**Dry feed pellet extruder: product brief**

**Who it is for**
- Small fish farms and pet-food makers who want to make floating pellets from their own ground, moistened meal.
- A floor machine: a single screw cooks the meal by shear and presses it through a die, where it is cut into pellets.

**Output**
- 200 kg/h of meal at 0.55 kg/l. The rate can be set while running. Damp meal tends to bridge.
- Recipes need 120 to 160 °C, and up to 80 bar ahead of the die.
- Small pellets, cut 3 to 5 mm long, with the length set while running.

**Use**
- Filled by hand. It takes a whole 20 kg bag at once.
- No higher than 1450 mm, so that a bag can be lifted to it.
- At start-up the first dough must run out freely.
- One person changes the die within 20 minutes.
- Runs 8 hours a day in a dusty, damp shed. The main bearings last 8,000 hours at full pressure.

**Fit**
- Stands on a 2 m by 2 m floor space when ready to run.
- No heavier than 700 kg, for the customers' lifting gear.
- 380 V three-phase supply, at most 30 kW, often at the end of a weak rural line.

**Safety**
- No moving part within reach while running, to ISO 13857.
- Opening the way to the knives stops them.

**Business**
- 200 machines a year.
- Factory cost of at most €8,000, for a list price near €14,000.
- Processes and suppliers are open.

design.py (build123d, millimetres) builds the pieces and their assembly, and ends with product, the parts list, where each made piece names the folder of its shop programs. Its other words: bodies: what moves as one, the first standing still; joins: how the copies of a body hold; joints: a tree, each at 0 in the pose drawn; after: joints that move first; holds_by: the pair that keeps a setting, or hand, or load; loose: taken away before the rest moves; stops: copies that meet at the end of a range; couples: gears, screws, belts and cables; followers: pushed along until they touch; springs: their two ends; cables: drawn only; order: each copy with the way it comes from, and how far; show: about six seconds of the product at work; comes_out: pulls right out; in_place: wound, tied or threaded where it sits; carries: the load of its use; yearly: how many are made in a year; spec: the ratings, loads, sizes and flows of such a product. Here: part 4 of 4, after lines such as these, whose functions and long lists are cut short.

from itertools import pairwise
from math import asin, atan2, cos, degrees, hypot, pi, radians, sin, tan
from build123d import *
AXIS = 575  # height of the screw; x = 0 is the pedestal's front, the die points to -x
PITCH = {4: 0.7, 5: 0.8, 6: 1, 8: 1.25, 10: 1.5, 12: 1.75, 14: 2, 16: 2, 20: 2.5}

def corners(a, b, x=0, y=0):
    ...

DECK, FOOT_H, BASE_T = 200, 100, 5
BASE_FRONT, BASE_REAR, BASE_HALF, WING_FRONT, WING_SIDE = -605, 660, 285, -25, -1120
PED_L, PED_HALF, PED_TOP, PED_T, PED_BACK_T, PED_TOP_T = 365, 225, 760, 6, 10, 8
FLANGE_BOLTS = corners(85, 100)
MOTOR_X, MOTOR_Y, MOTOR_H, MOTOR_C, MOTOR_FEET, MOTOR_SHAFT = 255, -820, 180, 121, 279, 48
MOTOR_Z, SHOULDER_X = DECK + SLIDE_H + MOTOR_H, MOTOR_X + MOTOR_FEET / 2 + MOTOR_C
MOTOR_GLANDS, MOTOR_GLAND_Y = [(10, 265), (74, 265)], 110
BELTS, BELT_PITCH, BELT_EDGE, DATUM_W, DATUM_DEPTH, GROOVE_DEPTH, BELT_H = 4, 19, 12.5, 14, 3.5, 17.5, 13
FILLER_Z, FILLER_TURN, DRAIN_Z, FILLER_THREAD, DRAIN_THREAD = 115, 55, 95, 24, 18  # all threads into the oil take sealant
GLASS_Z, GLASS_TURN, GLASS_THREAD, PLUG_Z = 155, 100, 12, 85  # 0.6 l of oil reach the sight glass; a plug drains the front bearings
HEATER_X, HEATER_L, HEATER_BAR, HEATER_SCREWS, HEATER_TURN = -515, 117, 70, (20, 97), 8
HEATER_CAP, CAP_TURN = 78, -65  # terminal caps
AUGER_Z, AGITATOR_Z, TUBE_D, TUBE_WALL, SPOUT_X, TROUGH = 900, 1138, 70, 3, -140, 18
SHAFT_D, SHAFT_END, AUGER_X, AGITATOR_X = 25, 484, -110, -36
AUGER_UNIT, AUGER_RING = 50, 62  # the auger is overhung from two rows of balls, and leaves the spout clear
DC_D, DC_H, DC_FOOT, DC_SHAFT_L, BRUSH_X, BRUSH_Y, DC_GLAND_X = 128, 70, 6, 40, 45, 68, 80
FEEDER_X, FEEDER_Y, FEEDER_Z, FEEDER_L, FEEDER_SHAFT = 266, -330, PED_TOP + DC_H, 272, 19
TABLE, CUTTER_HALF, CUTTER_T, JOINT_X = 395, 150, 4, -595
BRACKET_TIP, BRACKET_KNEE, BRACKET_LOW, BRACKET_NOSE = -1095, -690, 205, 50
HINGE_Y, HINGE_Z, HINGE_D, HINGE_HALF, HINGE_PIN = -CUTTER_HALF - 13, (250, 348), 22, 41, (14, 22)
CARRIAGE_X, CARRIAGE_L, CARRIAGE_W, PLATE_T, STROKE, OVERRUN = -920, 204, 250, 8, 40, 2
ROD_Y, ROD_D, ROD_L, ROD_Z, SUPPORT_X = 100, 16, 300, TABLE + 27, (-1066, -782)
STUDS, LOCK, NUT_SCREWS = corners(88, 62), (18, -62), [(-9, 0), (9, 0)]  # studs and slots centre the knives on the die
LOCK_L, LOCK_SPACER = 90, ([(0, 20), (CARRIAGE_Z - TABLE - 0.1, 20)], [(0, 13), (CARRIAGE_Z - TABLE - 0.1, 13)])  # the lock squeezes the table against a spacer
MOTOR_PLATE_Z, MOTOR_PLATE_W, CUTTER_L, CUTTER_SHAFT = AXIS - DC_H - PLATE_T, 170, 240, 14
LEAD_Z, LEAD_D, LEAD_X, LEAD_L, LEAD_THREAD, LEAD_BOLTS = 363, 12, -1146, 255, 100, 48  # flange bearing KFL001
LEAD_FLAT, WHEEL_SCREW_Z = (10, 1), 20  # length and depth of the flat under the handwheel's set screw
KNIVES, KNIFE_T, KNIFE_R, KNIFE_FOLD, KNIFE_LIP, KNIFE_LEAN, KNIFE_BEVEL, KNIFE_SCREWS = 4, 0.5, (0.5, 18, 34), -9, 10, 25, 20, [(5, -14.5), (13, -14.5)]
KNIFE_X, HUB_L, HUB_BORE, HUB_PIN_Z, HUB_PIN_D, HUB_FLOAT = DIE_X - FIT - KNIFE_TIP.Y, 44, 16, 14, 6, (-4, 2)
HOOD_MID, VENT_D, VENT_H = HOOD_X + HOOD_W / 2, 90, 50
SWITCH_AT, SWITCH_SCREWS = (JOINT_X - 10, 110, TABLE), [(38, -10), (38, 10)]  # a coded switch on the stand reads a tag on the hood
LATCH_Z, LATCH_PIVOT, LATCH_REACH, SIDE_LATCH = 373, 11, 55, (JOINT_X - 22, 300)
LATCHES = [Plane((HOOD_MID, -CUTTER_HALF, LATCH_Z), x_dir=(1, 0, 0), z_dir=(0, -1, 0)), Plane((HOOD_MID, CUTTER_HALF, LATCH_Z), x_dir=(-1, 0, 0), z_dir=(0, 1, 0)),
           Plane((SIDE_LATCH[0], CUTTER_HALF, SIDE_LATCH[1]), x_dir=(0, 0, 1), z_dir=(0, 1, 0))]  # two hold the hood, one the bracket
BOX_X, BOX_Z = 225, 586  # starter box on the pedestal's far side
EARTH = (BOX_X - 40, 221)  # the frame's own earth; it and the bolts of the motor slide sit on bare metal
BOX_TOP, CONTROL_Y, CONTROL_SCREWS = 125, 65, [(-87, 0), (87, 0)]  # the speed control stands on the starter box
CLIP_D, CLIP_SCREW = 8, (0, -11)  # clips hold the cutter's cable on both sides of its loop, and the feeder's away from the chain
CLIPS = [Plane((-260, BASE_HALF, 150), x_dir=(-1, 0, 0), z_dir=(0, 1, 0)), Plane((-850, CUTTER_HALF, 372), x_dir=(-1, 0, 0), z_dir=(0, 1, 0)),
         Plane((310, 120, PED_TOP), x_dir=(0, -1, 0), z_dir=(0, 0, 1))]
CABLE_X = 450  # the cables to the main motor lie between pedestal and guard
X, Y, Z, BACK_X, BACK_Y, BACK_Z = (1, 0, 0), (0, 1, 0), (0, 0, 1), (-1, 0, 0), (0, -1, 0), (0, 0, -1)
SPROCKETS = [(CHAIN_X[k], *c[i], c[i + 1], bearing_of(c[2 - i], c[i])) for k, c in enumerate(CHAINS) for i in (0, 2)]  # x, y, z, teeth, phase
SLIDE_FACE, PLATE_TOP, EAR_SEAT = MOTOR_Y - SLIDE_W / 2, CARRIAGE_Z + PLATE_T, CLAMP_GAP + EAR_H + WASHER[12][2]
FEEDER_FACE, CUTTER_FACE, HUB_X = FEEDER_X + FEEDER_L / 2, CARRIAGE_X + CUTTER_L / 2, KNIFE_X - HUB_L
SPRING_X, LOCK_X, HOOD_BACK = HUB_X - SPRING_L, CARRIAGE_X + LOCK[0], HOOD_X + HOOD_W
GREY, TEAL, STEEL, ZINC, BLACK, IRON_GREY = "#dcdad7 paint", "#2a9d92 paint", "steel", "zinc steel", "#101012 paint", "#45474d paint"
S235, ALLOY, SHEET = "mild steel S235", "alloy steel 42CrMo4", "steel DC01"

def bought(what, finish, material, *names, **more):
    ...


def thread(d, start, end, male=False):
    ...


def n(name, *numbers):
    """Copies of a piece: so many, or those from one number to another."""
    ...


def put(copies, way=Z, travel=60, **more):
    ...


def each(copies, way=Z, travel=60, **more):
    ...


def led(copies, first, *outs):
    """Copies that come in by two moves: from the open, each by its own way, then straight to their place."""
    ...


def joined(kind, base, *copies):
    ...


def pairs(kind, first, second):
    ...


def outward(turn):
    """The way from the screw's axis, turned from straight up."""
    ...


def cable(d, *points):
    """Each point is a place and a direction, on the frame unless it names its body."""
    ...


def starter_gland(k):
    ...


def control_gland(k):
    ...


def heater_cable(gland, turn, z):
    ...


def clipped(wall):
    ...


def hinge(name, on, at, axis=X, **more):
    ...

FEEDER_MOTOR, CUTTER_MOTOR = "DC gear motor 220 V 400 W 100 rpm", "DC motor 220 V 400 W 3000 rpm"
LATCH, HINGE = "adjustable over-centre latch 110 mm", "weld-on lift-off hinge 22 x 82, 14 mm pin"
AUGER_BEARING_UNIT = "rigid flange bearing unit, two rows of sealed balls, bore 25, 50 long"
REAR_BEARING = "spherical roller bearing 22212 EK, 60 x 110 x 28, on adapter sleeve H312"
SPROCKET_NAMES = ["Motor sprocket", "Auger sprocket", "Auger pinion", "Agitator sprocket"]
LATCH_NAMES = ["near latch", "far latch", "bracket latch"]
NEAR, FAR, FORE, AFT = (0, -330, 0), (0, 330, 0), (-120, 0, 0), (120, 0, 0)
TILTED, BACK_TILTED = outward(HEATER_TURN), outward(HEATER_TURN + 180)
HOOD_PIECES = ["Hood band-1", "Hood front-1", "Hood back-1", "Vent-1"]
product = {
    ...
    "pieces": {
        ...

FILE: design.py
        **bought(FEEDER_MOTOR, BLACK, "steel", "Feeder motor", grams=11000), **bought(FEEDER_MOTOR, STEEL, "steel", "Feeder motor shaft"),
        **bought(CUTTER_MOTOR, BLACK, "steel", "Cutter motor", grams=8000), **bought(CUTTER_MOTOR, STEEL, "steel", "Cutter motor shaft"),
        **bought("parallel key DIN 6885 A 14x9x80", STEEL, "steel", "Motor key"), **bought("parallel key DIN 6885 A 16x10x50", STEEL, "steel", "Spindle key"),
        **bought("parallel key DIN 6885 A 8x7x90", STEEL, "steel", "Core key"),
        **bought("parallel key DIN 6885 A 8x7x45", STEEL, "steel", "Auger key"), **bought("parallel key DIN 6885 A 8x7x40", STEEL, "steel", "Agitator key"),
        **bought("parallel key DIN 6885 A 6x6x25", STEEL, "steel", "Feeder key"),
        **bought("heavy coiled spring pin ISO 8748 10 x 60", "blackened steel", "spring steel", "Core pin"),
        **bought("balanced V-pulley SPB 125 x 4 with taper bush 2012, bore 48", BLACK, "cast iron", "Motor pulley", "Motor bush"),
        **bought("balanced V-pulley SPB 315 x 4 with taper bush 3020, bore 55", BLACK, "cast iron", "Screw pulley", "Screw bush"),
        **bought("cogged V-belt XPB 2360", "black rubber", "rubber CR", "Belt"),
        **bought("flat-wire circlip for bores BR 110, 3.4 x 2.5", "blackened steel", "spring steel", "Circlip", flexible=True),
        **bought("nested wave spring for a 110 bore, 97 x 109, 9 free, 1300 N at 4", STEEL, "spring steel", "Preload spring"),
        **bought("shim ring DIN 988 90 x 110 x 2", STEEL, "steel", "Preload shim"),
        **bought("large washer ISO 7093 M10", ZINC, "steel", "Collar washer"),
        **bought("ribbed lock washer DIN 9250 S M5", ZINC, "spring steel", "Funnel lock washer", "Control lock washer"),
        **bought("ribbed lock washer DIN 9250 S M6", ZINC, "spring steel", "Cover lock washer", "Box lock washer", "Earth lock washer",
                 "Spout lock washer", "Sill lock washer"),
        **bought("ribbed lock washer DIN 9250 S M8", ZINC, "spring steel", "Hopper lock washer"),
        **bought("ball bearing 6014, 70 x 110 x 20", STEEL, "bearing steel 100Cr6", "Front bearing inner", "Front bearing outer"),

        **bought(REAR_BEARING, STEEL, "bearing steel 100Cr6", "Adapter sleeve", "Rear bearing inner", "Rear bearing outer"),
        **bought("roller thrust bearing 81214, 70 x 105 x 27, 186 kN", STEEL, "bearing steel 100Cr6", "Thrust shaft washer", "Thrust housing washer"),
        **bought("lip seal 65 x 110 x 10", "black rubber", "rubber FKM", "Front seal"), **bought("lip seal 65 x 85 x 8", "black rubber", "rubber FKM", "Meal seal"),
        **bought("lip seal 55 x 72 x 8", "black rubber", "rubber NBR", "Rear seal"),
        **bought("oil filler with breather M16", GREY, "steel", "Oil filler", threads=[thread(16, (0, 0, 0), (0, 0, -FILLER_THREAD), True)]),
        **bought("oil sight glass M20", "aluminium", "aluminium", "Sight glass", threads=[thread(20, (0, 0, 0), (0, 0, -GLASS_THREAD), True)]),
        **bought("drain cock M12", GREY, "steel", "Drain cock", threads=[thread(12, (0, 0, 0), (0, 0, -DRAIN_THREAD), True)]),
        **bought("two-piece band heater 124 x 117, 380 V 1500 W, with thermocouple and thermal fuse", "stainless steel", "stainless steel 304", "Upper heater", "Lower heater",
                 grams=350, threads=[thread(4, (1, -HEATER_BAR, z), (8, -HEATER_BAR, z)) for z in HEATER_SCREWS]),
        **bought("guard screw M6x16, round head with hexagon socket", TEAL, "steel", "Grate screw", threads=[thread(6, (0, 0, 0), (0, 0, -16), True)]),
        **bought("coach bolt DIN 603 M8x90", "blackened steel", "steel", "Lock screw", threads=[thread(8, (0, 0, -LOCK_L / 2), (0, 0, -LOCK_L), True)]),
        **bought(AUGER_BEARING_UNIT, TEAL, "cast iron", "Auger bearing"),
        **bought(AUGER_BEARING_UNIT, STEEL, "bearing steel 100Cr6", "Auger bearing ring", threads=[thread(6, (SHAFT_D / 2, 0, AUGER_RING - 4), (19, 0, AUGER_RING - 4))]),
        **bought("flange bearing UCFL205", TEAL, "cast iron", "Flange bearing"),
        **bought("flange bearing UCFL205", TEAL, "bearing steel 100Cr6", "Flange bearing ring", threads=[thread(6, (SHAFT_D / 2, 0, 32), (19, 0, 32))]),
        **bought("flange bearing KFL001", "blackened steel", "zinc", "Lead bearing"),
        **bought("flange bearing KFL001", STEEL, "bearing steel 100Cr6", "Lead bearing ring", threads=[thread(4, (LEAD_D / 2, 0, 15), (10, 0, 15))]),
        **{name: {"bought": f"sprocket 08B-1, {teeth} teeth, keyed", "finish": "blackened steel", "material": "steel", "threads": [thread(6, (12, 0, -11), (24, 0, -11))]}
           for name, (_, _, _, teeth, _) in zip(SPROCKET_NAMES, SPROCKETS)},
        **bought("roller chain 08B-1, 68 links", "blackened steel", "steel", "Auger chain", "Agitator chain"),
        **bought(HINGE, GREY, S235, "Hinge pin", "Hinge socket"),
        **bought(LATCH, ZINC, S235, "Latch base", "Latch lever"), **bought("weld-on latch keeper", "stainless steel", "stainless steel 304", "Latch keeper"),
        **bought("vinyl grip 10 x 3", "#d81e32 plastic", "PVC", "Latch grip"),
        **bought("shaft support SK16", "aluminium", "aluminium", "Rod support", threads=[thread(4, (0, 0.75, 39.5), (0, 12.5, 39.5))]),
        **bought("hardened linear shaft 16 x 300", "chrome", "steel", "Guide rod"),
        **bought("linear bushing block SC16UU", "aluminium", "aluminium", "Bushing block", threads=[thread(5, (x, y, 19), (x, y, 7)) for x, y in corners(17, 18)]),

        **bought("handwheel DIN 950, 100 mm, bore 12", "#c4162a paint", "cast iron", "Handwheel", threads=[thread(5, (LEAD_D / 2, 0, WHEEL_SCREW_Z), (13, 0, WHEEL_SCREW_Z))]),
        **bought("cable P-clip 8 mm", ZINC, "steel", "Cable clip"),
        **bought("ring terminal M6, 10 mm2", "brass", "copper", "Earth lug"),
        **bought("RFID safety switch 24 V, ISO 14119 type 4, two monitored outputs, IP69K", "black plastic", "PA6-GF30", "Hood switch", grams=80),
        **bought("coded tag for the RFID safety switch, 30 x 10", "black plastic", "PA6-GF30", "Hood tag"),
        **bought("starter box 380 V 25 kW: breaker, star-delta starter, overload relay, fused outlets, thermostat, emergency stop",
                 GREY, "steel", "Starter box", grams=9000, threads=[thread(5, (x, CONTROL_Y, BOX_TOP), (x, CONTROL_Y, BOX_TOP - 12)) for x, _ in CONTROL_SCREWS]),
        **bought("DC power supply 220 V 1200 W for 380 V mains: two speed knobs, and a guard input that cuts and brakes the cutter",
                 GREY, "steel", "Speed control", grams=2500)},
    "bodies": {
        "frame": ["Base-1"],  # the motor slide (35 in, 40 out), the feeder motor, the agitator's bearings and the cutter motor are set once and bolted fast, so have no joint
        "motor": ["Main motor shaft-1", "Motor pulley-1", "Motor bush-1", "Motor key-1"],
        "screw": ["Spindle-1", "Spindle head-1", "Spindle pin-1", "Core pin-1", "Core shaft-1", *n("Core key", 4), *n("Feed screw", 2), "Pressure screw-1", "Metering screw-1",
                  *n("Shear ring", 2), "Nose cone-1", "Screw pulley-1", "Screw bush-1", "Spindle key-1", "Front bearing inner-1", "Adapter sleeve-1", "Rear bearing inner-1", "Thrust shaft washer-1"],
        "feeder": ["Feeder motor shaft-1", "Motor sprocket-1", "Feeder key-1", "Sprocket screw-1"],
        "auger": ["Auger shaft-1", "Flight-1", "Auger sprocket-1", "Auger pinion-1", "Auger key-1", *n("Sprocket screw", 2, 3), "Auger bearing ring-1", "Ring screw-3"],
        "agitator": ["Agitator shaft-1", *n("Paddle", 4), "Agitator sprocket-1", "Agitator key-1", "Sprocket screw-4", *n("Flange bearing ring", 2), *n("Ring screw", 2)],
        "bracket": ["Bracket-1", "Cross plate-2", "Front screen-1", "Back screen-1", *n("Hinge socket", 2), *n("Latch base", 3), *n("Latch screw", 6),
                    *n("Rod support", 4), *n("Support screw", 8), *n("Support nut", 8), *n("Pinch screw", 4), *n("Guide rod", 2),
                    "Lead bearing-1", *n("Lead bearing bolt", 2), *n("Lead bearing nut", 2), "Cable clip-2", "Clip screw-2"],
        "carriage": ["Carriage-1", *n("Bushing block", 4), *n("Block screw", 16), "Lead nut-1", *n("Lead nut screw", 2), *n("Stud", 4), *n("Stud nut", 16), "Motor plate-1",
                     "Cutter motor-1", *n("Cutter bolt", 4), "Sleeve plate-1", "Knife sleeve-1", *n("Sleeve screw", 2), "Lock screw-1", "Lock spacer-1"],
        "handwheel": ["Lead screw-1", "Lead bearing ring-1", "Lead ring screw-1", "Handwheel-1", "Handwheel screw-1"],
        "lock": ["Lock nut-1"],
        "knives": ["Cutter motor shaft-1", "Knife shaft-1", "Hub screw-1", "Knife spring-1"],
        "knife head": ["Knife hub-1", "Hub pin-1", *n("Knife", KNIVES), *n("Knife screw", 2 * KNIVES)],
        "hood": [*HOOD_PIECES, "Hood tag-1", "Tag screw-1", "Tag nut-1", *n("Latch keeper", 2)],
        **{name: [f"Latch lever-{k}", f"Latch grip-{k}"] for k, name in enumerate(LATCH_NAMES, 1)}},
    "joins": [  # welds are MIG; those on 2 mm sheet and on stainless steel are TIG
        *joined("weld", "Base-1", "Long skirt-1", *n("Rib", 2), *n("Foot", 7), "Pedestal-1", "Pedestal back-1", *n("Lug", 2), "Stand-1"),
        *joined("weld", "Pedestal-1", "Pedestal back-1", "Pedestal top-1", *n("Shelf arm", 2)),
        *joined("weld", "Stand-1", "Cross plate-1", *n("Hinge pin", 2), "Latch keeper-3"),
        *joined("weld", "Bracket-1", "Cross plate-2", "Front screen-1", "Back screen-1", *n("Hinge socket", 2)),
        *joined("weld", "Guard band-1", "Guard rim-1", "Guard mesh-1", "Guard rail-1"), ["Guard rail-1", "Guard mesh-1", "weld"],
        *joined("weld", "Hood band-1", *HOOD_PIECES[1:], *n("Latch keeper", 2)),
        *[[a, b, "weld"] for a in n("Funnel side", 2) for b in (*n("Funnel end", 2), "Funnel grid-1")],
        *[[a, b, "weld"] for a in n("Hopper side", 2) for b in ("Hopper front-1", "Hopper back-1", "Auger tube-1")],
        *joined("weld", "Auger tube-1", "Hopper front-1", "Hopper back-1"), ["Chain plate-1", "Hopper back-1", "weld"],
        *pairs("weld", n("Hopper floor", 2), n("Hopper side", 2)), *[[a, b, "weld"] for a in n("Hopper floor", 2) for b in ("Hopper front-1", "Hopper back-1")],
        *joined("weld", "Agitator shaft-1", *n("Paddle", 4)),
        ["Flight-1", "Auger shaft-1", "weld"], ["Cover back-1", "Cover band-1", "weld"],
        *joined("weld", "Spout band-1", "Spout front-1", "Spout back-1"), ["Knife sleeve-1", "Sleeve plate-1", "weld"],
        *joined("weld", "Cover wall-1", "Cover band-1", "Cover back-1", "Chain case-1"),
        *joined("press", "Spindle head-1", "Spindle-1", "Front bearing inner-1", "Thrust shaft washer-1"),  # warmed and shrunk on
        ["Rear housing-1", "Front housing-1", "press"],  # shrunk on with sealant, shoulder to shoulder
        ["Spindle pin-1", "Spindle head-1", "press"],  # an m6 pin; its hole is reamed through both pieces at once, here in each alone
        ["Core pin-1", "Spindle head-1", "press"],  # it is 0.5 over size, drawn as squeezed
        *joined("press", "Die head-1", *n("Die pin", 2)), ["Hub pin-1", "Knife hub-1", "press"],
        *joined("clamp", "Spindle-1", "Adapter sleeve-1", "Screw bush-1"), ["Motor bush-1", "Main motor shaft-1", "clamp"],
        *pairs("press", ["Meal seal-1", "Front seal-1", "Rear seal-1"], ["Front cap-1", "Front housing-1", "Rear cap-1"]),  # their rubber rims are 0.3 over size, drawn as squeezed
        *pairs("press", n("Grate nut", 2), ["Hopper front-1", "Hopper back-1"]), *joined("press", "Hopper back-1", *n("Cover nut", 3)),  # clinched
        *joined("press", "Funnel side-1", *n("Spout nut", 2)), *joined("press", "Funnel side-2", *n("Spout nut", 3, 4)), *joined("press", "Guard rail-1", *n("Sill nut", 4)),
        *pairs("press", n("Latch grip", 3), n("Latch lever", 3)),
        *pairs("clamp", n("Rod support", 4), 2 * n("Guide rod", 2)),
        *joined("clamp", "Cooking barrel-1", *n("Clamp half", 2)),  # the halves wedge on the feed barrel's lip as well
        *joined("clamp", "Cooking barrel-1", "Upper heater-1", "Lower heater-1")],
    "joints": [
        hinge("motor", "frame", (SHOULDER_X, MOTOR_Y, MOTOR_Z), BACK_X),
        hinge("screw", "frame", (0, 0, AXIS), BACK_X),
        hinge("feeder", "frame", (FEEDER_FACE, FEEDER_Y, FEEDER_Z)),
        hinge("auger", "frame", (PED_L, 0, AUGER_Z)),
        hinge("agitator", "frame", (PED_L, 0, AGITATOR_Z)),
        hinge("bracket", "frame", (JOINT_X, HINGE_Y, HINGE_Z[0]), Z, range=[0, 183], after={"bracket latch": 100}),
        {"name": "carriage", "type": "slide", "on": "bracket", "moves": "carriage", "at": (CARRIAGE_X, 0, ROD_Z), "axis": X, "range": [-STROKE, OVERRUN],
         "after": {"lock": 360}, "holds_by": ["Lock screw-1", "Bracket-1"]},  # the lead screw locks itself too
        hinge("handwheel", "bracket", (BRACKET_TIP, 0, LEAD_Z), range=[mm / PITCH[LEAD_D] * 360 for mm in (-OVERRUN, STROKE)], after={"lock": 360}),
        {"name": "lock", "type": "screw", "on": "carriage", "moves": "lock", "at": (LOCK_X, LOCK[1], PLATE_TOP), "axis": Z, "pitch": PITCH[8],
         "range": [0, (TABLE - CUTTER_T + LOCK_L - PLATE_TOP) / PITCH[8] * 360], "comes_out": True},
        hinge("knives", "carriage", (CUTTER_FACE, 0, AXIS)),
        {"name": "knife head", "type": "slide", "on": "knives", "moves": "knife head", "at": (HUB_X + HUB_PIN_Z, 0, AXIS), "axis": X, "range": HUB_FLOAT},
        {"name": "hood", "type": "slide", "on": "bracket", "moves": "hood", "at": (HOOD_MID, 0, TABLE), "axis": Z, "range": [0, 280], "loose": True,
         "after": {"near latch": 100, "far latch": 100}},
        *[hinge(name, "bracket", tuple(wall.from_local_coords((0, 0, LATCH_PIVOT))), tuple(wall.x_dir), range=[0, 100], holds_by=[f"Latch lever-{k}", f"Latch base-{k}"])
          for k, (name, wall) in enumerate(zip(LATCH_NAMES, LATCHES), 1)]],  # a latch holds by going past centre; its lever and threaded loop are drawn as one
    "stops": [{"joint": "bracket", "at": 0, "between": ["Cross plate-2", "Cross plate-1"]},
              {"joint": "carriage", "at": OVERRUN, "between": ["Lead nut-1", "Bracket-1"]},
              *[{"joint": "knife head", "at": end, "between": ["Hub pin-1", "Knife shaft-1"]} for end in HUB_FLOAT],
              {"joint": "carriage", "at": -STROKE, "between": ["Bushing block-1", "Rod support-1"]}],
    "couples": [{"follows": "screw", "drive": "motor", "between": ["Screw pulley-1", "Motor pulley-1"], "belt": "Belt-1"},
                {"follows": "auger", "drive": "feeder", "between": ["Auger sprocket-1", "Motor sprocket-1"], "belt": "Auger chain-1"},
                {"follows": "agitator", "drive": "auger", "between": ["Agitator sprocket-1", "Auger pinion-1"], "belt": "Agitator chain-1"},
                {"follows": "carriage", "drive": "handwheel", "ratio": -PITCH[LEAD_D] / 360, "between": ["Lead nut-1", "Lead screw-1"]}],
    "followers": [{"joint": "knife head", "between": ["Knife-1", "Die-1"], "toward": 1}],
    "springs": [{"copy": "Knife spring-1", "from": ["knives", (SPRING_X, 0, AXIS)], "to": ["knife head", (HUB_X, 0, AXIS)]}],

    "cables": [  # none bends tighter than three diameters; those to motors and heater have an earth core; the heater's are sheathed in silicone
        heater_cable(0, HEATER_TURN + CAP_TURN, AXIS - 5), heater_cable(1, HEATER_TURN + 180 - CAP_TURN, AXIS - 20),
        cable(20, starter_gland(2), ((BOX_X, 330, 150), BACK_Z), ((BOX_X + 100, 430, 10), (1, 1, 0))),  # the supply, 4 x 10 mm2
        *[cable(16, starter_gland(3 + k), ((CABLE_X - 20 * k, 200, DECK + 8), BACK_Y), ((CABLE_X - 20 * k, -480, DECK + 8), BACK_Y),
                ((MOTOR_X + x + 40, MOTOR_Y + 215, MOTOR_Z + 100), Z), ((MOTOR_X + x, MOTOR_Y + MOTOR_GLAND_Y, MOTOR_Z + z), BACK_Y))
          for k, (x, z) in enumerate(reversed(MOTOR_GLANDS))],  # six leads, for starting in star
        cable(8, starter_gland(5), ((PED_L - 20, 325, 400), X), ((PED_L + 20, 325, 440), Z), ((PED_L + 20, 315, 705), Z), (control_gland(0)[0], BACK_X)),
        cable(CLIP_D, control_gland(1), ((PED_L, 265, PED_TOP + 55), Z), ((PED_L - 38, 245, PED_TOP + 100), (-2, -1, 0)), ((PED_L - 65, 190, PED_TOP + 60), (0, -1, -1)),
              clipped(CLIPS[2]), ((PED_L - 60, -120, PED_TOP + 6), BACK_Y), ((FEEDER_X - FEEDER_L / 2 + DC_GLAND_X, FEEDER_Y + BRUSH_Y, FEEDER_Z), BACK_Y)),
        cable(CLIP_D, control_gland(2), ((80, 310, 650), BACK_Z), ((80, 305, 260), BACK_Z), ((-20, BASE_HALF + 6, 150), BACK_X), clipped(CLIPS[0]),
              ((-330, 400, 30), Y), ((-120, 590, 6), Y), ((-290, 620, 6), (-1, -1, 0)), ((-500, 330, 200), (-1, -1, 1)),  # a loop for the bracket's whole swing
              ("bracket", (-730, CUTTER_HALF + 50, 350), (-1, -1, 0)), ("bracket", *clipped(CLIPS[1])), ("carriage", (CARRIAGE_X + 10, CUTTER_HALF + 30, 470), Z),
              ("carriage", (CARRIAGE_X - CUTTER_L / 2 + DC_GLAND_X, BRUSH_Y, AXIS), BACK_Y)),
        cable(7, control_gland(3), ((60, 275, 650), BACK_Z), ((60, 295, 260), BACK_Z), ((0, BASE_HALF + 5, 180), BACK_X), ((-400, BASE_HALF + 8, 180), BACK_X),
              ((-470, 270, 260), (0, -1, 1)), (tuple(Vector(SWITCH_AT) + (70, 0, 15)), BACK_X)),  # stops the cutter alone: the screw starts and runs empty with it swung aside
        {**cable(6, starter_gland(6), ((EARTH[0], PED_HALF + 4, EARTH[1] + 26), BACK_Z)), "finish": "#8db82a plastic"}],
    "spec": {"volts": 380, "watts": 22900, "size": [None, None, 1300], "grams": 585000, "hot": {"Upper heater-1": 160, "Lower heater-1": 160},
             "loads": [{"in": "Cooking barrel-1", "bar": 80}, {"in": "Die head-1", "bar": 80}, {"joint": "screw", "newton_metres": 300}],
             "work": [{"drive": "handwheel", "by": "hand", "out": "carriage", "travel": STROKE, "newtons": 200}]},
    "carries": [{"on": n("Hopper floor", 2), "newtons": 350}],  # a full hopper
    "order": [
        put("Base-1"), put("Long skirt-1", BACK_Z, 120), put(n("Rib", 2), BACK_Z, 120), put(n("Foot", 7), BACK_Z),
        put("Pedestal-1"), put("Pedestal back-1", X), put("Pedestal top-1"), put(n("Shelf arm", 2), BACK_Y), put(n("Lug", 2)),
        put("Stand-1"), put("Cross plate-1", BACK_X), put(n("Hinge pin", 2), BACK_Y), put("Latch keeper-3", Y),

        {"group": "spindle", "steps": [
            put("Spindle head-1"), put("Spindle-1", X, 90), put("Spindle pin-1", BACK_Y, 70),
            put(["Thrust shaft washer-1", "Thrust housing washer-1"], X, 570), put(["Front bearing inner-1", "Front bearing outer-1"], BACK_X, 110)]},
        {"group": "rear cap", "steps": [put("Rear cap-1"), put("Rear seal-1", X, 20), put("O-ring-1", BACK_X, 20)]},
        {"group": "bearing unit", "steps": [
            put("Front housing-1"), put("Square flange-1", X, 270), put(n("Housing bolt", 4), X), put("Rear housing-1", X),
            put("@spindle", BACK_X, 700), *each(["Preload spring-1", "Preload shim-1", "Circlip-1"], BACK_X, 85), put("Front seal-1", BACK_X, 75),
            put(["Adapter sleeve-1", "Rear bearing inner-1", "Rear bearing outer-1"], X, 180), put("@rear cap", X, 150), put(n("Cap bolt", 4), X),
            put("Sight glass-1", outward(GLASS_TURN), 20), put("Drain plug-1", BACK_Z, 20)]},
        put("@bearing unit", BACK_X, 640), put(n("Flange bolt", 4), BACK_X), *led(n("Flange nut", 4), (80, 0, 0), *[(0, 4 * y, -z / 2) for y, z in FLANGE_BOLTS]),
        put("Rear collar-1", X, 240), put(n("Collar washer", 4), X), put(n("Collar bolt", 4), X),
        put("Oil filler-1", outward(FILLER_TURN), FILLER_THREAD + 2), *led(["Drain cock-1"], (0, 0, -110), NEAR),
        {"group": "front cap", "steps": [put("Front cap-1"), put("Meal seal-1", X, 20)]}, put("@front cap", BACK_X),

        {"group": "core", "steps": [put("Core shaft-1"), put(n("Core key", 4))]}, put("@core", BACK_X, 125), put("Core pin-1", BACK_Y, 70),
        put("Feed screw-1", BACK_X, 470), put("Feed screw-2", BACK_X, 370),
        put("Shear ring-1", BACK_X, 260), put("Pressure screw-1", BACK_X, 240), put("Shear ring-2", BACK_X, 130), put("Metering screw-1", BACK_X, 120),
        put("Nose cone-1", BACK_X, 40),
        {"group": "feed barrel", "steps": [put("Feed barrel-1"), put("Feed liner-1", BACK_X, 300), put("Liner nut-1", BACK_Z), put("Liner bolt-1", BACK_Z, 40)]},
        put("@feed barrel", BACK_X, 560), *led(n("Barrel bolt", 4), (-75, 0, 0), NEAR, NEAR, FAR, FAR),
        {"group": "cooking barrel", "steps": [put("Cooking barrel-1"), put("Cooking liner-1", BACK_X, 250), put("Liner screw-1", BACK_Z, 30), put("Liner screw-2", Z, 30)]},
        put("@cooking barrel", BACK_X, 280), put("Clamp half-1"), *led(["Clamp half-2"], (0, 0, -110), NEAR),
        put(n("Clamp washer", 2), BACK_Z, 10), put(n("Clamp washer", 3, 4), Z, 10), put("Short clamp bolt-1", Z, 85), put("Long clamp bolt-1", BACK_Z, 105),
        put("Clamp nut-1", BACK_Z, 25), put("Clamp nut-2", Z, 50),
        {"group": "die head", "steps": [put("Die head-1"), put(n("Die pin", 2), BACK_X, 25)]},
        put("@die head", BACK_X), *led(n("Head bolt", 4), (45, 0, 0), NEAR, NEAR, FAR, FAR), put("Die-1", BACK_X), put(n("Die screw", 6), BACK_X),
        put("Upper heater-1", TILTED, 80), put("Lower heater-1", BACK_TILTED, 80), put(n("Heater screw", 2), TILTED, 20), put(n("Heater screw", 3, 4), BACK_TILTED, 20),
        {"group": "funnel side", "steps": [put("Funnel side-2"), put(n("Spout nut", 3, 4), Y, 10)]},
        {"group": "funnel", "steps": [put("Funnel side-1"), put(n("Spout nut", 2), BACK_Y, 10), put("Funnel grid-1", BACK_Y), put("Funnel end-1", X), put("Funnel end-2", BACK_X),
                                      put("@funnel side", BACK_Y)]},
        put("@funnel"), put(n("Funnel lock washer", 2), (0, -1, 1), 12), put(n("Funnel screw", 2), (0, -1, 1), 12),
        put(n("Funnel lock washer", 3, 4), (0, 1, 1), 12), put(n("Funnel screw", 3, 4), (0, 1, 1), 12),

        put("Motor slide-1"), put(n("Slide bolt", 4), Z, 35), put(n("Slide washer", 4), BACK_Z, 25), put(n("Slide nut", 4), BACK_Z, 25),
        put(n("Tension nut", 2), BACK_Y, 15), put(n("Tension washer", 2), BACK_Y, 20), put(n("Tension screw", 2), BACK_Y, 170), put(n("Tension nut", 3, 4), Y, 70),
        put(["Main motor-1", "Main motor shaft-1"]), *led(n("Motor bolt", 4), (0, 0, -48), FORE, FORE, AFT, AFT),
        *led(n("Motor nut", 4), (0, 0, 19), NEAR, FAR, NEAR, FAR), *led(["Eye bolt-1"], (0, 0, 29), FORE),
        put(["Motor key-1", "Spindle key-1"]), put(["Motor pulley-1", "Motor bush-1"], X, 120), put(["Screw pulley-1", "Screw bush-1"], X, 120),
        {"put": n("Belt", BELTS), "in_place": "wound"},  # endless belts, slipped on with the slide pushed in and then tensioned

        {"group": "agitator", "steps": [put("Agitator shaft-1"), put("Paddle-1"), put("Paddle-2", BACK_Y), put("Paddle-3", BACK_Z), put("Paddle-4", Y)]},
        {"group": "auger", "steps": [put("Auger shaft-1"), put("Flight-1", BACK_X, 470)]},
        {"group": "hopper front", "steps": [put("Hopper front-1"), put("Grate nut-1", BACK_Z, 10), put(n("Bearing bolt", 2), X)]},
        {"group": "hopper", "steps": [
            put("Hopper back-1"), put("Grate nut-2", BACK_Z, 10), put(n("Cover nut", 3), BACK_X, 10), put(n("Bearing bolt", 3, 4), BACK_X),
            put("Chain plate-1", X), put(n("Hopper side", 2), BACK_X), put("Auger tube-1", BACK_X, 370), put(n("Hopper floor", 2), BACK_X, 370),
            put("@agitator", BACK_X, 520), put("@hopper front", BACK_X, 190),
            put("@auger", BACK_X, 630), put(["Flange bearing-1", "Flange bearing ring-1"], BACK_X), put(["Flange bearing-2", "Flange bearing ring-2"], X, 125),
            put(["Auger bearing-1", "Auger bearing ring-1"], X, 125), *led(n("Bearing bolt", 5, 6), (-60, 0, 0), NEAR, FAR),
            put(n("Bearing nut", 2), BACK_X, 20), put(n("Bearing nut", 3, 6), X, 20), put(n("Ring screw", 3), Z, 10)]},
        put("Cable clip-3"), put("Clip screw-3"),
        put("@hopper"), put(n("Hopper lock washer", 4), Z, 10), *led(n("Hopper bolt", 2), (0, 0, 15), (150, -150, 0), (150, 150, 0)),
        *led(n("Hopper bolt", 3, 4), (0, 0, 15), (-150, -150, 0), (-150, 150, 0)), put("Grate-1"), put(n("Grate screw", 2)),
        {"group": "spout guard", "steps": [put("Spout band-1"), put("Spout front-1", BACK_X), put("Spout back-1", X)]}, put("@spout guard", BACK_X, 200),
        put(n("Spout lock washer", 2), Y, 10), put(n("Spout bolt", 2), Y, 15), put(n("Spout lock washer", 3, 4), BACK_Y, 10), put(n("Spout bolt", 3, 4), BACK_Y, 15),
        put(["Feeder motor-1", "Feeder motor shaft-1"], BACK_X, 50), put(n("Feeder bolt", 4), Z, 22), put(n("Feeder washer", 4), BACK_Z, 30), put(n("Feeder nut", 4), BACK_Z, 30),
        put(["Feeder key-1", "Auger key-1", "Agitator key-1"], Z, 15),
        *each([f"{name}-1" for name in SPROCKET_NAMES], X, 70), put(n("Sprocket screw", 4), Z, 15), {"put": ["Auger chain-1", "Agitator chain-1"], "in_place": "wound"},
        {"group": "cover", "steps": [put("Cover band-1"), put("Cover wall-1", X, 130), put("Cover back-1", X), put("Chain case-1", BACK_Y)]}, put("@cover", X, 130),
        put(n("Cover lock washer", 3), X, 10), put(n("Cover bolt", 3), X, 15),

        {"group": "carriage", "steps": [
            put("Carriage-1"), put(n("Bushing block", 4), BACK_Z), put(n("Block screw", 16)), put("Lead nut-1", BACK_Z), put(n("Lead nut screw", 2)),
            put(n("Stud", 4)), put(n("Stud nut", 13, 16), BACK_Z), put(n("Stud nut", 4), Z, 80), put(n("Stud nut", 5, 8)),
            put("Motor plate-1"), put(n("Stud nut", 9, 12)),
            put(n("Guide rod", 2), BACK_X, 260), put(n("Rod support", 2), BACK_X), put(n("Rod support", 3, 4), X), *led(n("Pinch screw", 4), (0, -24, 0), FORE, FORE, AFT, AFT)]},
        {"group": "knives", "steps": [put("Knife hub-1"), put(n("Knife", KNIVES), X), put(n("Knife screw", 2 * KNIVES), X)]},
        {"group": "knife shaft", "steps": [put("Knife shaft-1"), put("Knife spring-1", X), put("@knives", X), put("Hub pin-1", Z, 30)]},

        {"group": "sleeve", "steps": [put("Sleeve plate-1"), put("Knife sleeve-1", X)]},
        {"group": "cutter motor", "steps": [put(["Cutter motor-1", "Cutter motor shaft-1"]), put("@sleeve", X)]},
        {"group": "cutter", "steps": [
            put("Bracket-1"), put("Cross plate-2", X), put(n("Hinge socket", 2), BACK_Y), put(["Front screen-1", "Back screen-1"]),
            put("@carriage", Z, 110), put(n("Support screw", 8)), put(n("Support nut", 8), BACK_Z),
            *led(["Lock spacer-1"], (0, 30, 0), (-220, 0, 0)), put("Lock screw-1", BACK_Z, 95), *led(["Lock nut-1"], (0, 0, 34), NEAR),
            put("Lead screw-1", BACK_X, 270), put(["Lead bearing-1", "Lead bearing ring-1"], BACK_X, 70),
            put(n("Lead bearing bolt", 2), BACK_X), put(n("Lead bearing nut", 2), X, 15), put("Lead ring screw-1", Z, 10), put("Handwheel-1", BACK_X), put("Handwheel screw-1", Z, 10),
            put("@cutter motor"), put(n("Cutter bolt", 4), Z, 15), put(n("Sleeve screw", 2), X, 15),
            put("@knife shaft", X, 85), put("Hub screw-1", Z, 15)]},
        put("@cutter", Z, 30, turn={"at": (JOINT_X, HINGE_Y, 0), "axis": Z, "angle": 90}),
        {"group": "hood", "steps": [put("Hood band-1"), put("Hood front-1", BACK_X), put("Hood back-1", X), put("Vent-1"), put("Latch keeper-1", BACK_Y), put("Latch keeper-2", Y),
                                    put("Hood tag-1", X), put("Tag screw-1", X), put("Tag nut-1", BACK_X, 15)]},
        put("@hood", Z, 280), *[put([f"Latch base-{k}", f"Latch lever-{k}"], way) for k, way in enumerate((BACK_Y, Y, Y), 1)],
        put(n("Latch screw", 2), BACK_Y), put(n("Latch screw", 3, 6), Y), put(n("Latch grip", 2)), put("Latch grip-3", X),
        {"group": "guard", "steps": [put("Guard band-1"), put("Guard rim-1", BACK_X), put("Guard rail-1", X), put(n("Sill nut", 4), BACK_X, 10), put("Guard mesh-1", X)]}, put("@guard", X, 150),
        put(n("Guard washer", 4), Z, 10), put(n("Guard bolt", 4), Z, 25), put(n("Guard nut", 4), BACK_Z, 25),
        put("Guard sill-1", X), put(n("Sill lock washer", 4), X, 10), put(n("Sill bolt", 4), X, 15),
        put("Hood switch-1"), put(n("Switch screw", 2), Z, 40), put("Earth lug-1", Y), put("Earth lock washer-1", Y), put("Earth bolt-1", Y),
        put("Starter box-1", Y), put(n("Box lock washer", 4), Y), put(n("Box bolt", 4), Y),
        put("Speed control-1"), put(n("Control lock washer", 2), Z, 10), put(n("Control screw", 2), Z, 15), put(n("Cable clip", 2), Y), put(n("Clip screw", 2), Y)],
    "show": [{"move": {"motor": 1800, "feeder": 720, "knives": 1800}, "seconds": 3, "steady": True},
             {"move": {"bracket latch": 100}, "seconds": 0.4}, {"move": {"bracket": 85}, "seconds": 1.2}, {"move": {"bracket": 0}, "seconds": 1.2},
             {"move": {"bracket latch": 0}, "seconds": 0.4}],
}
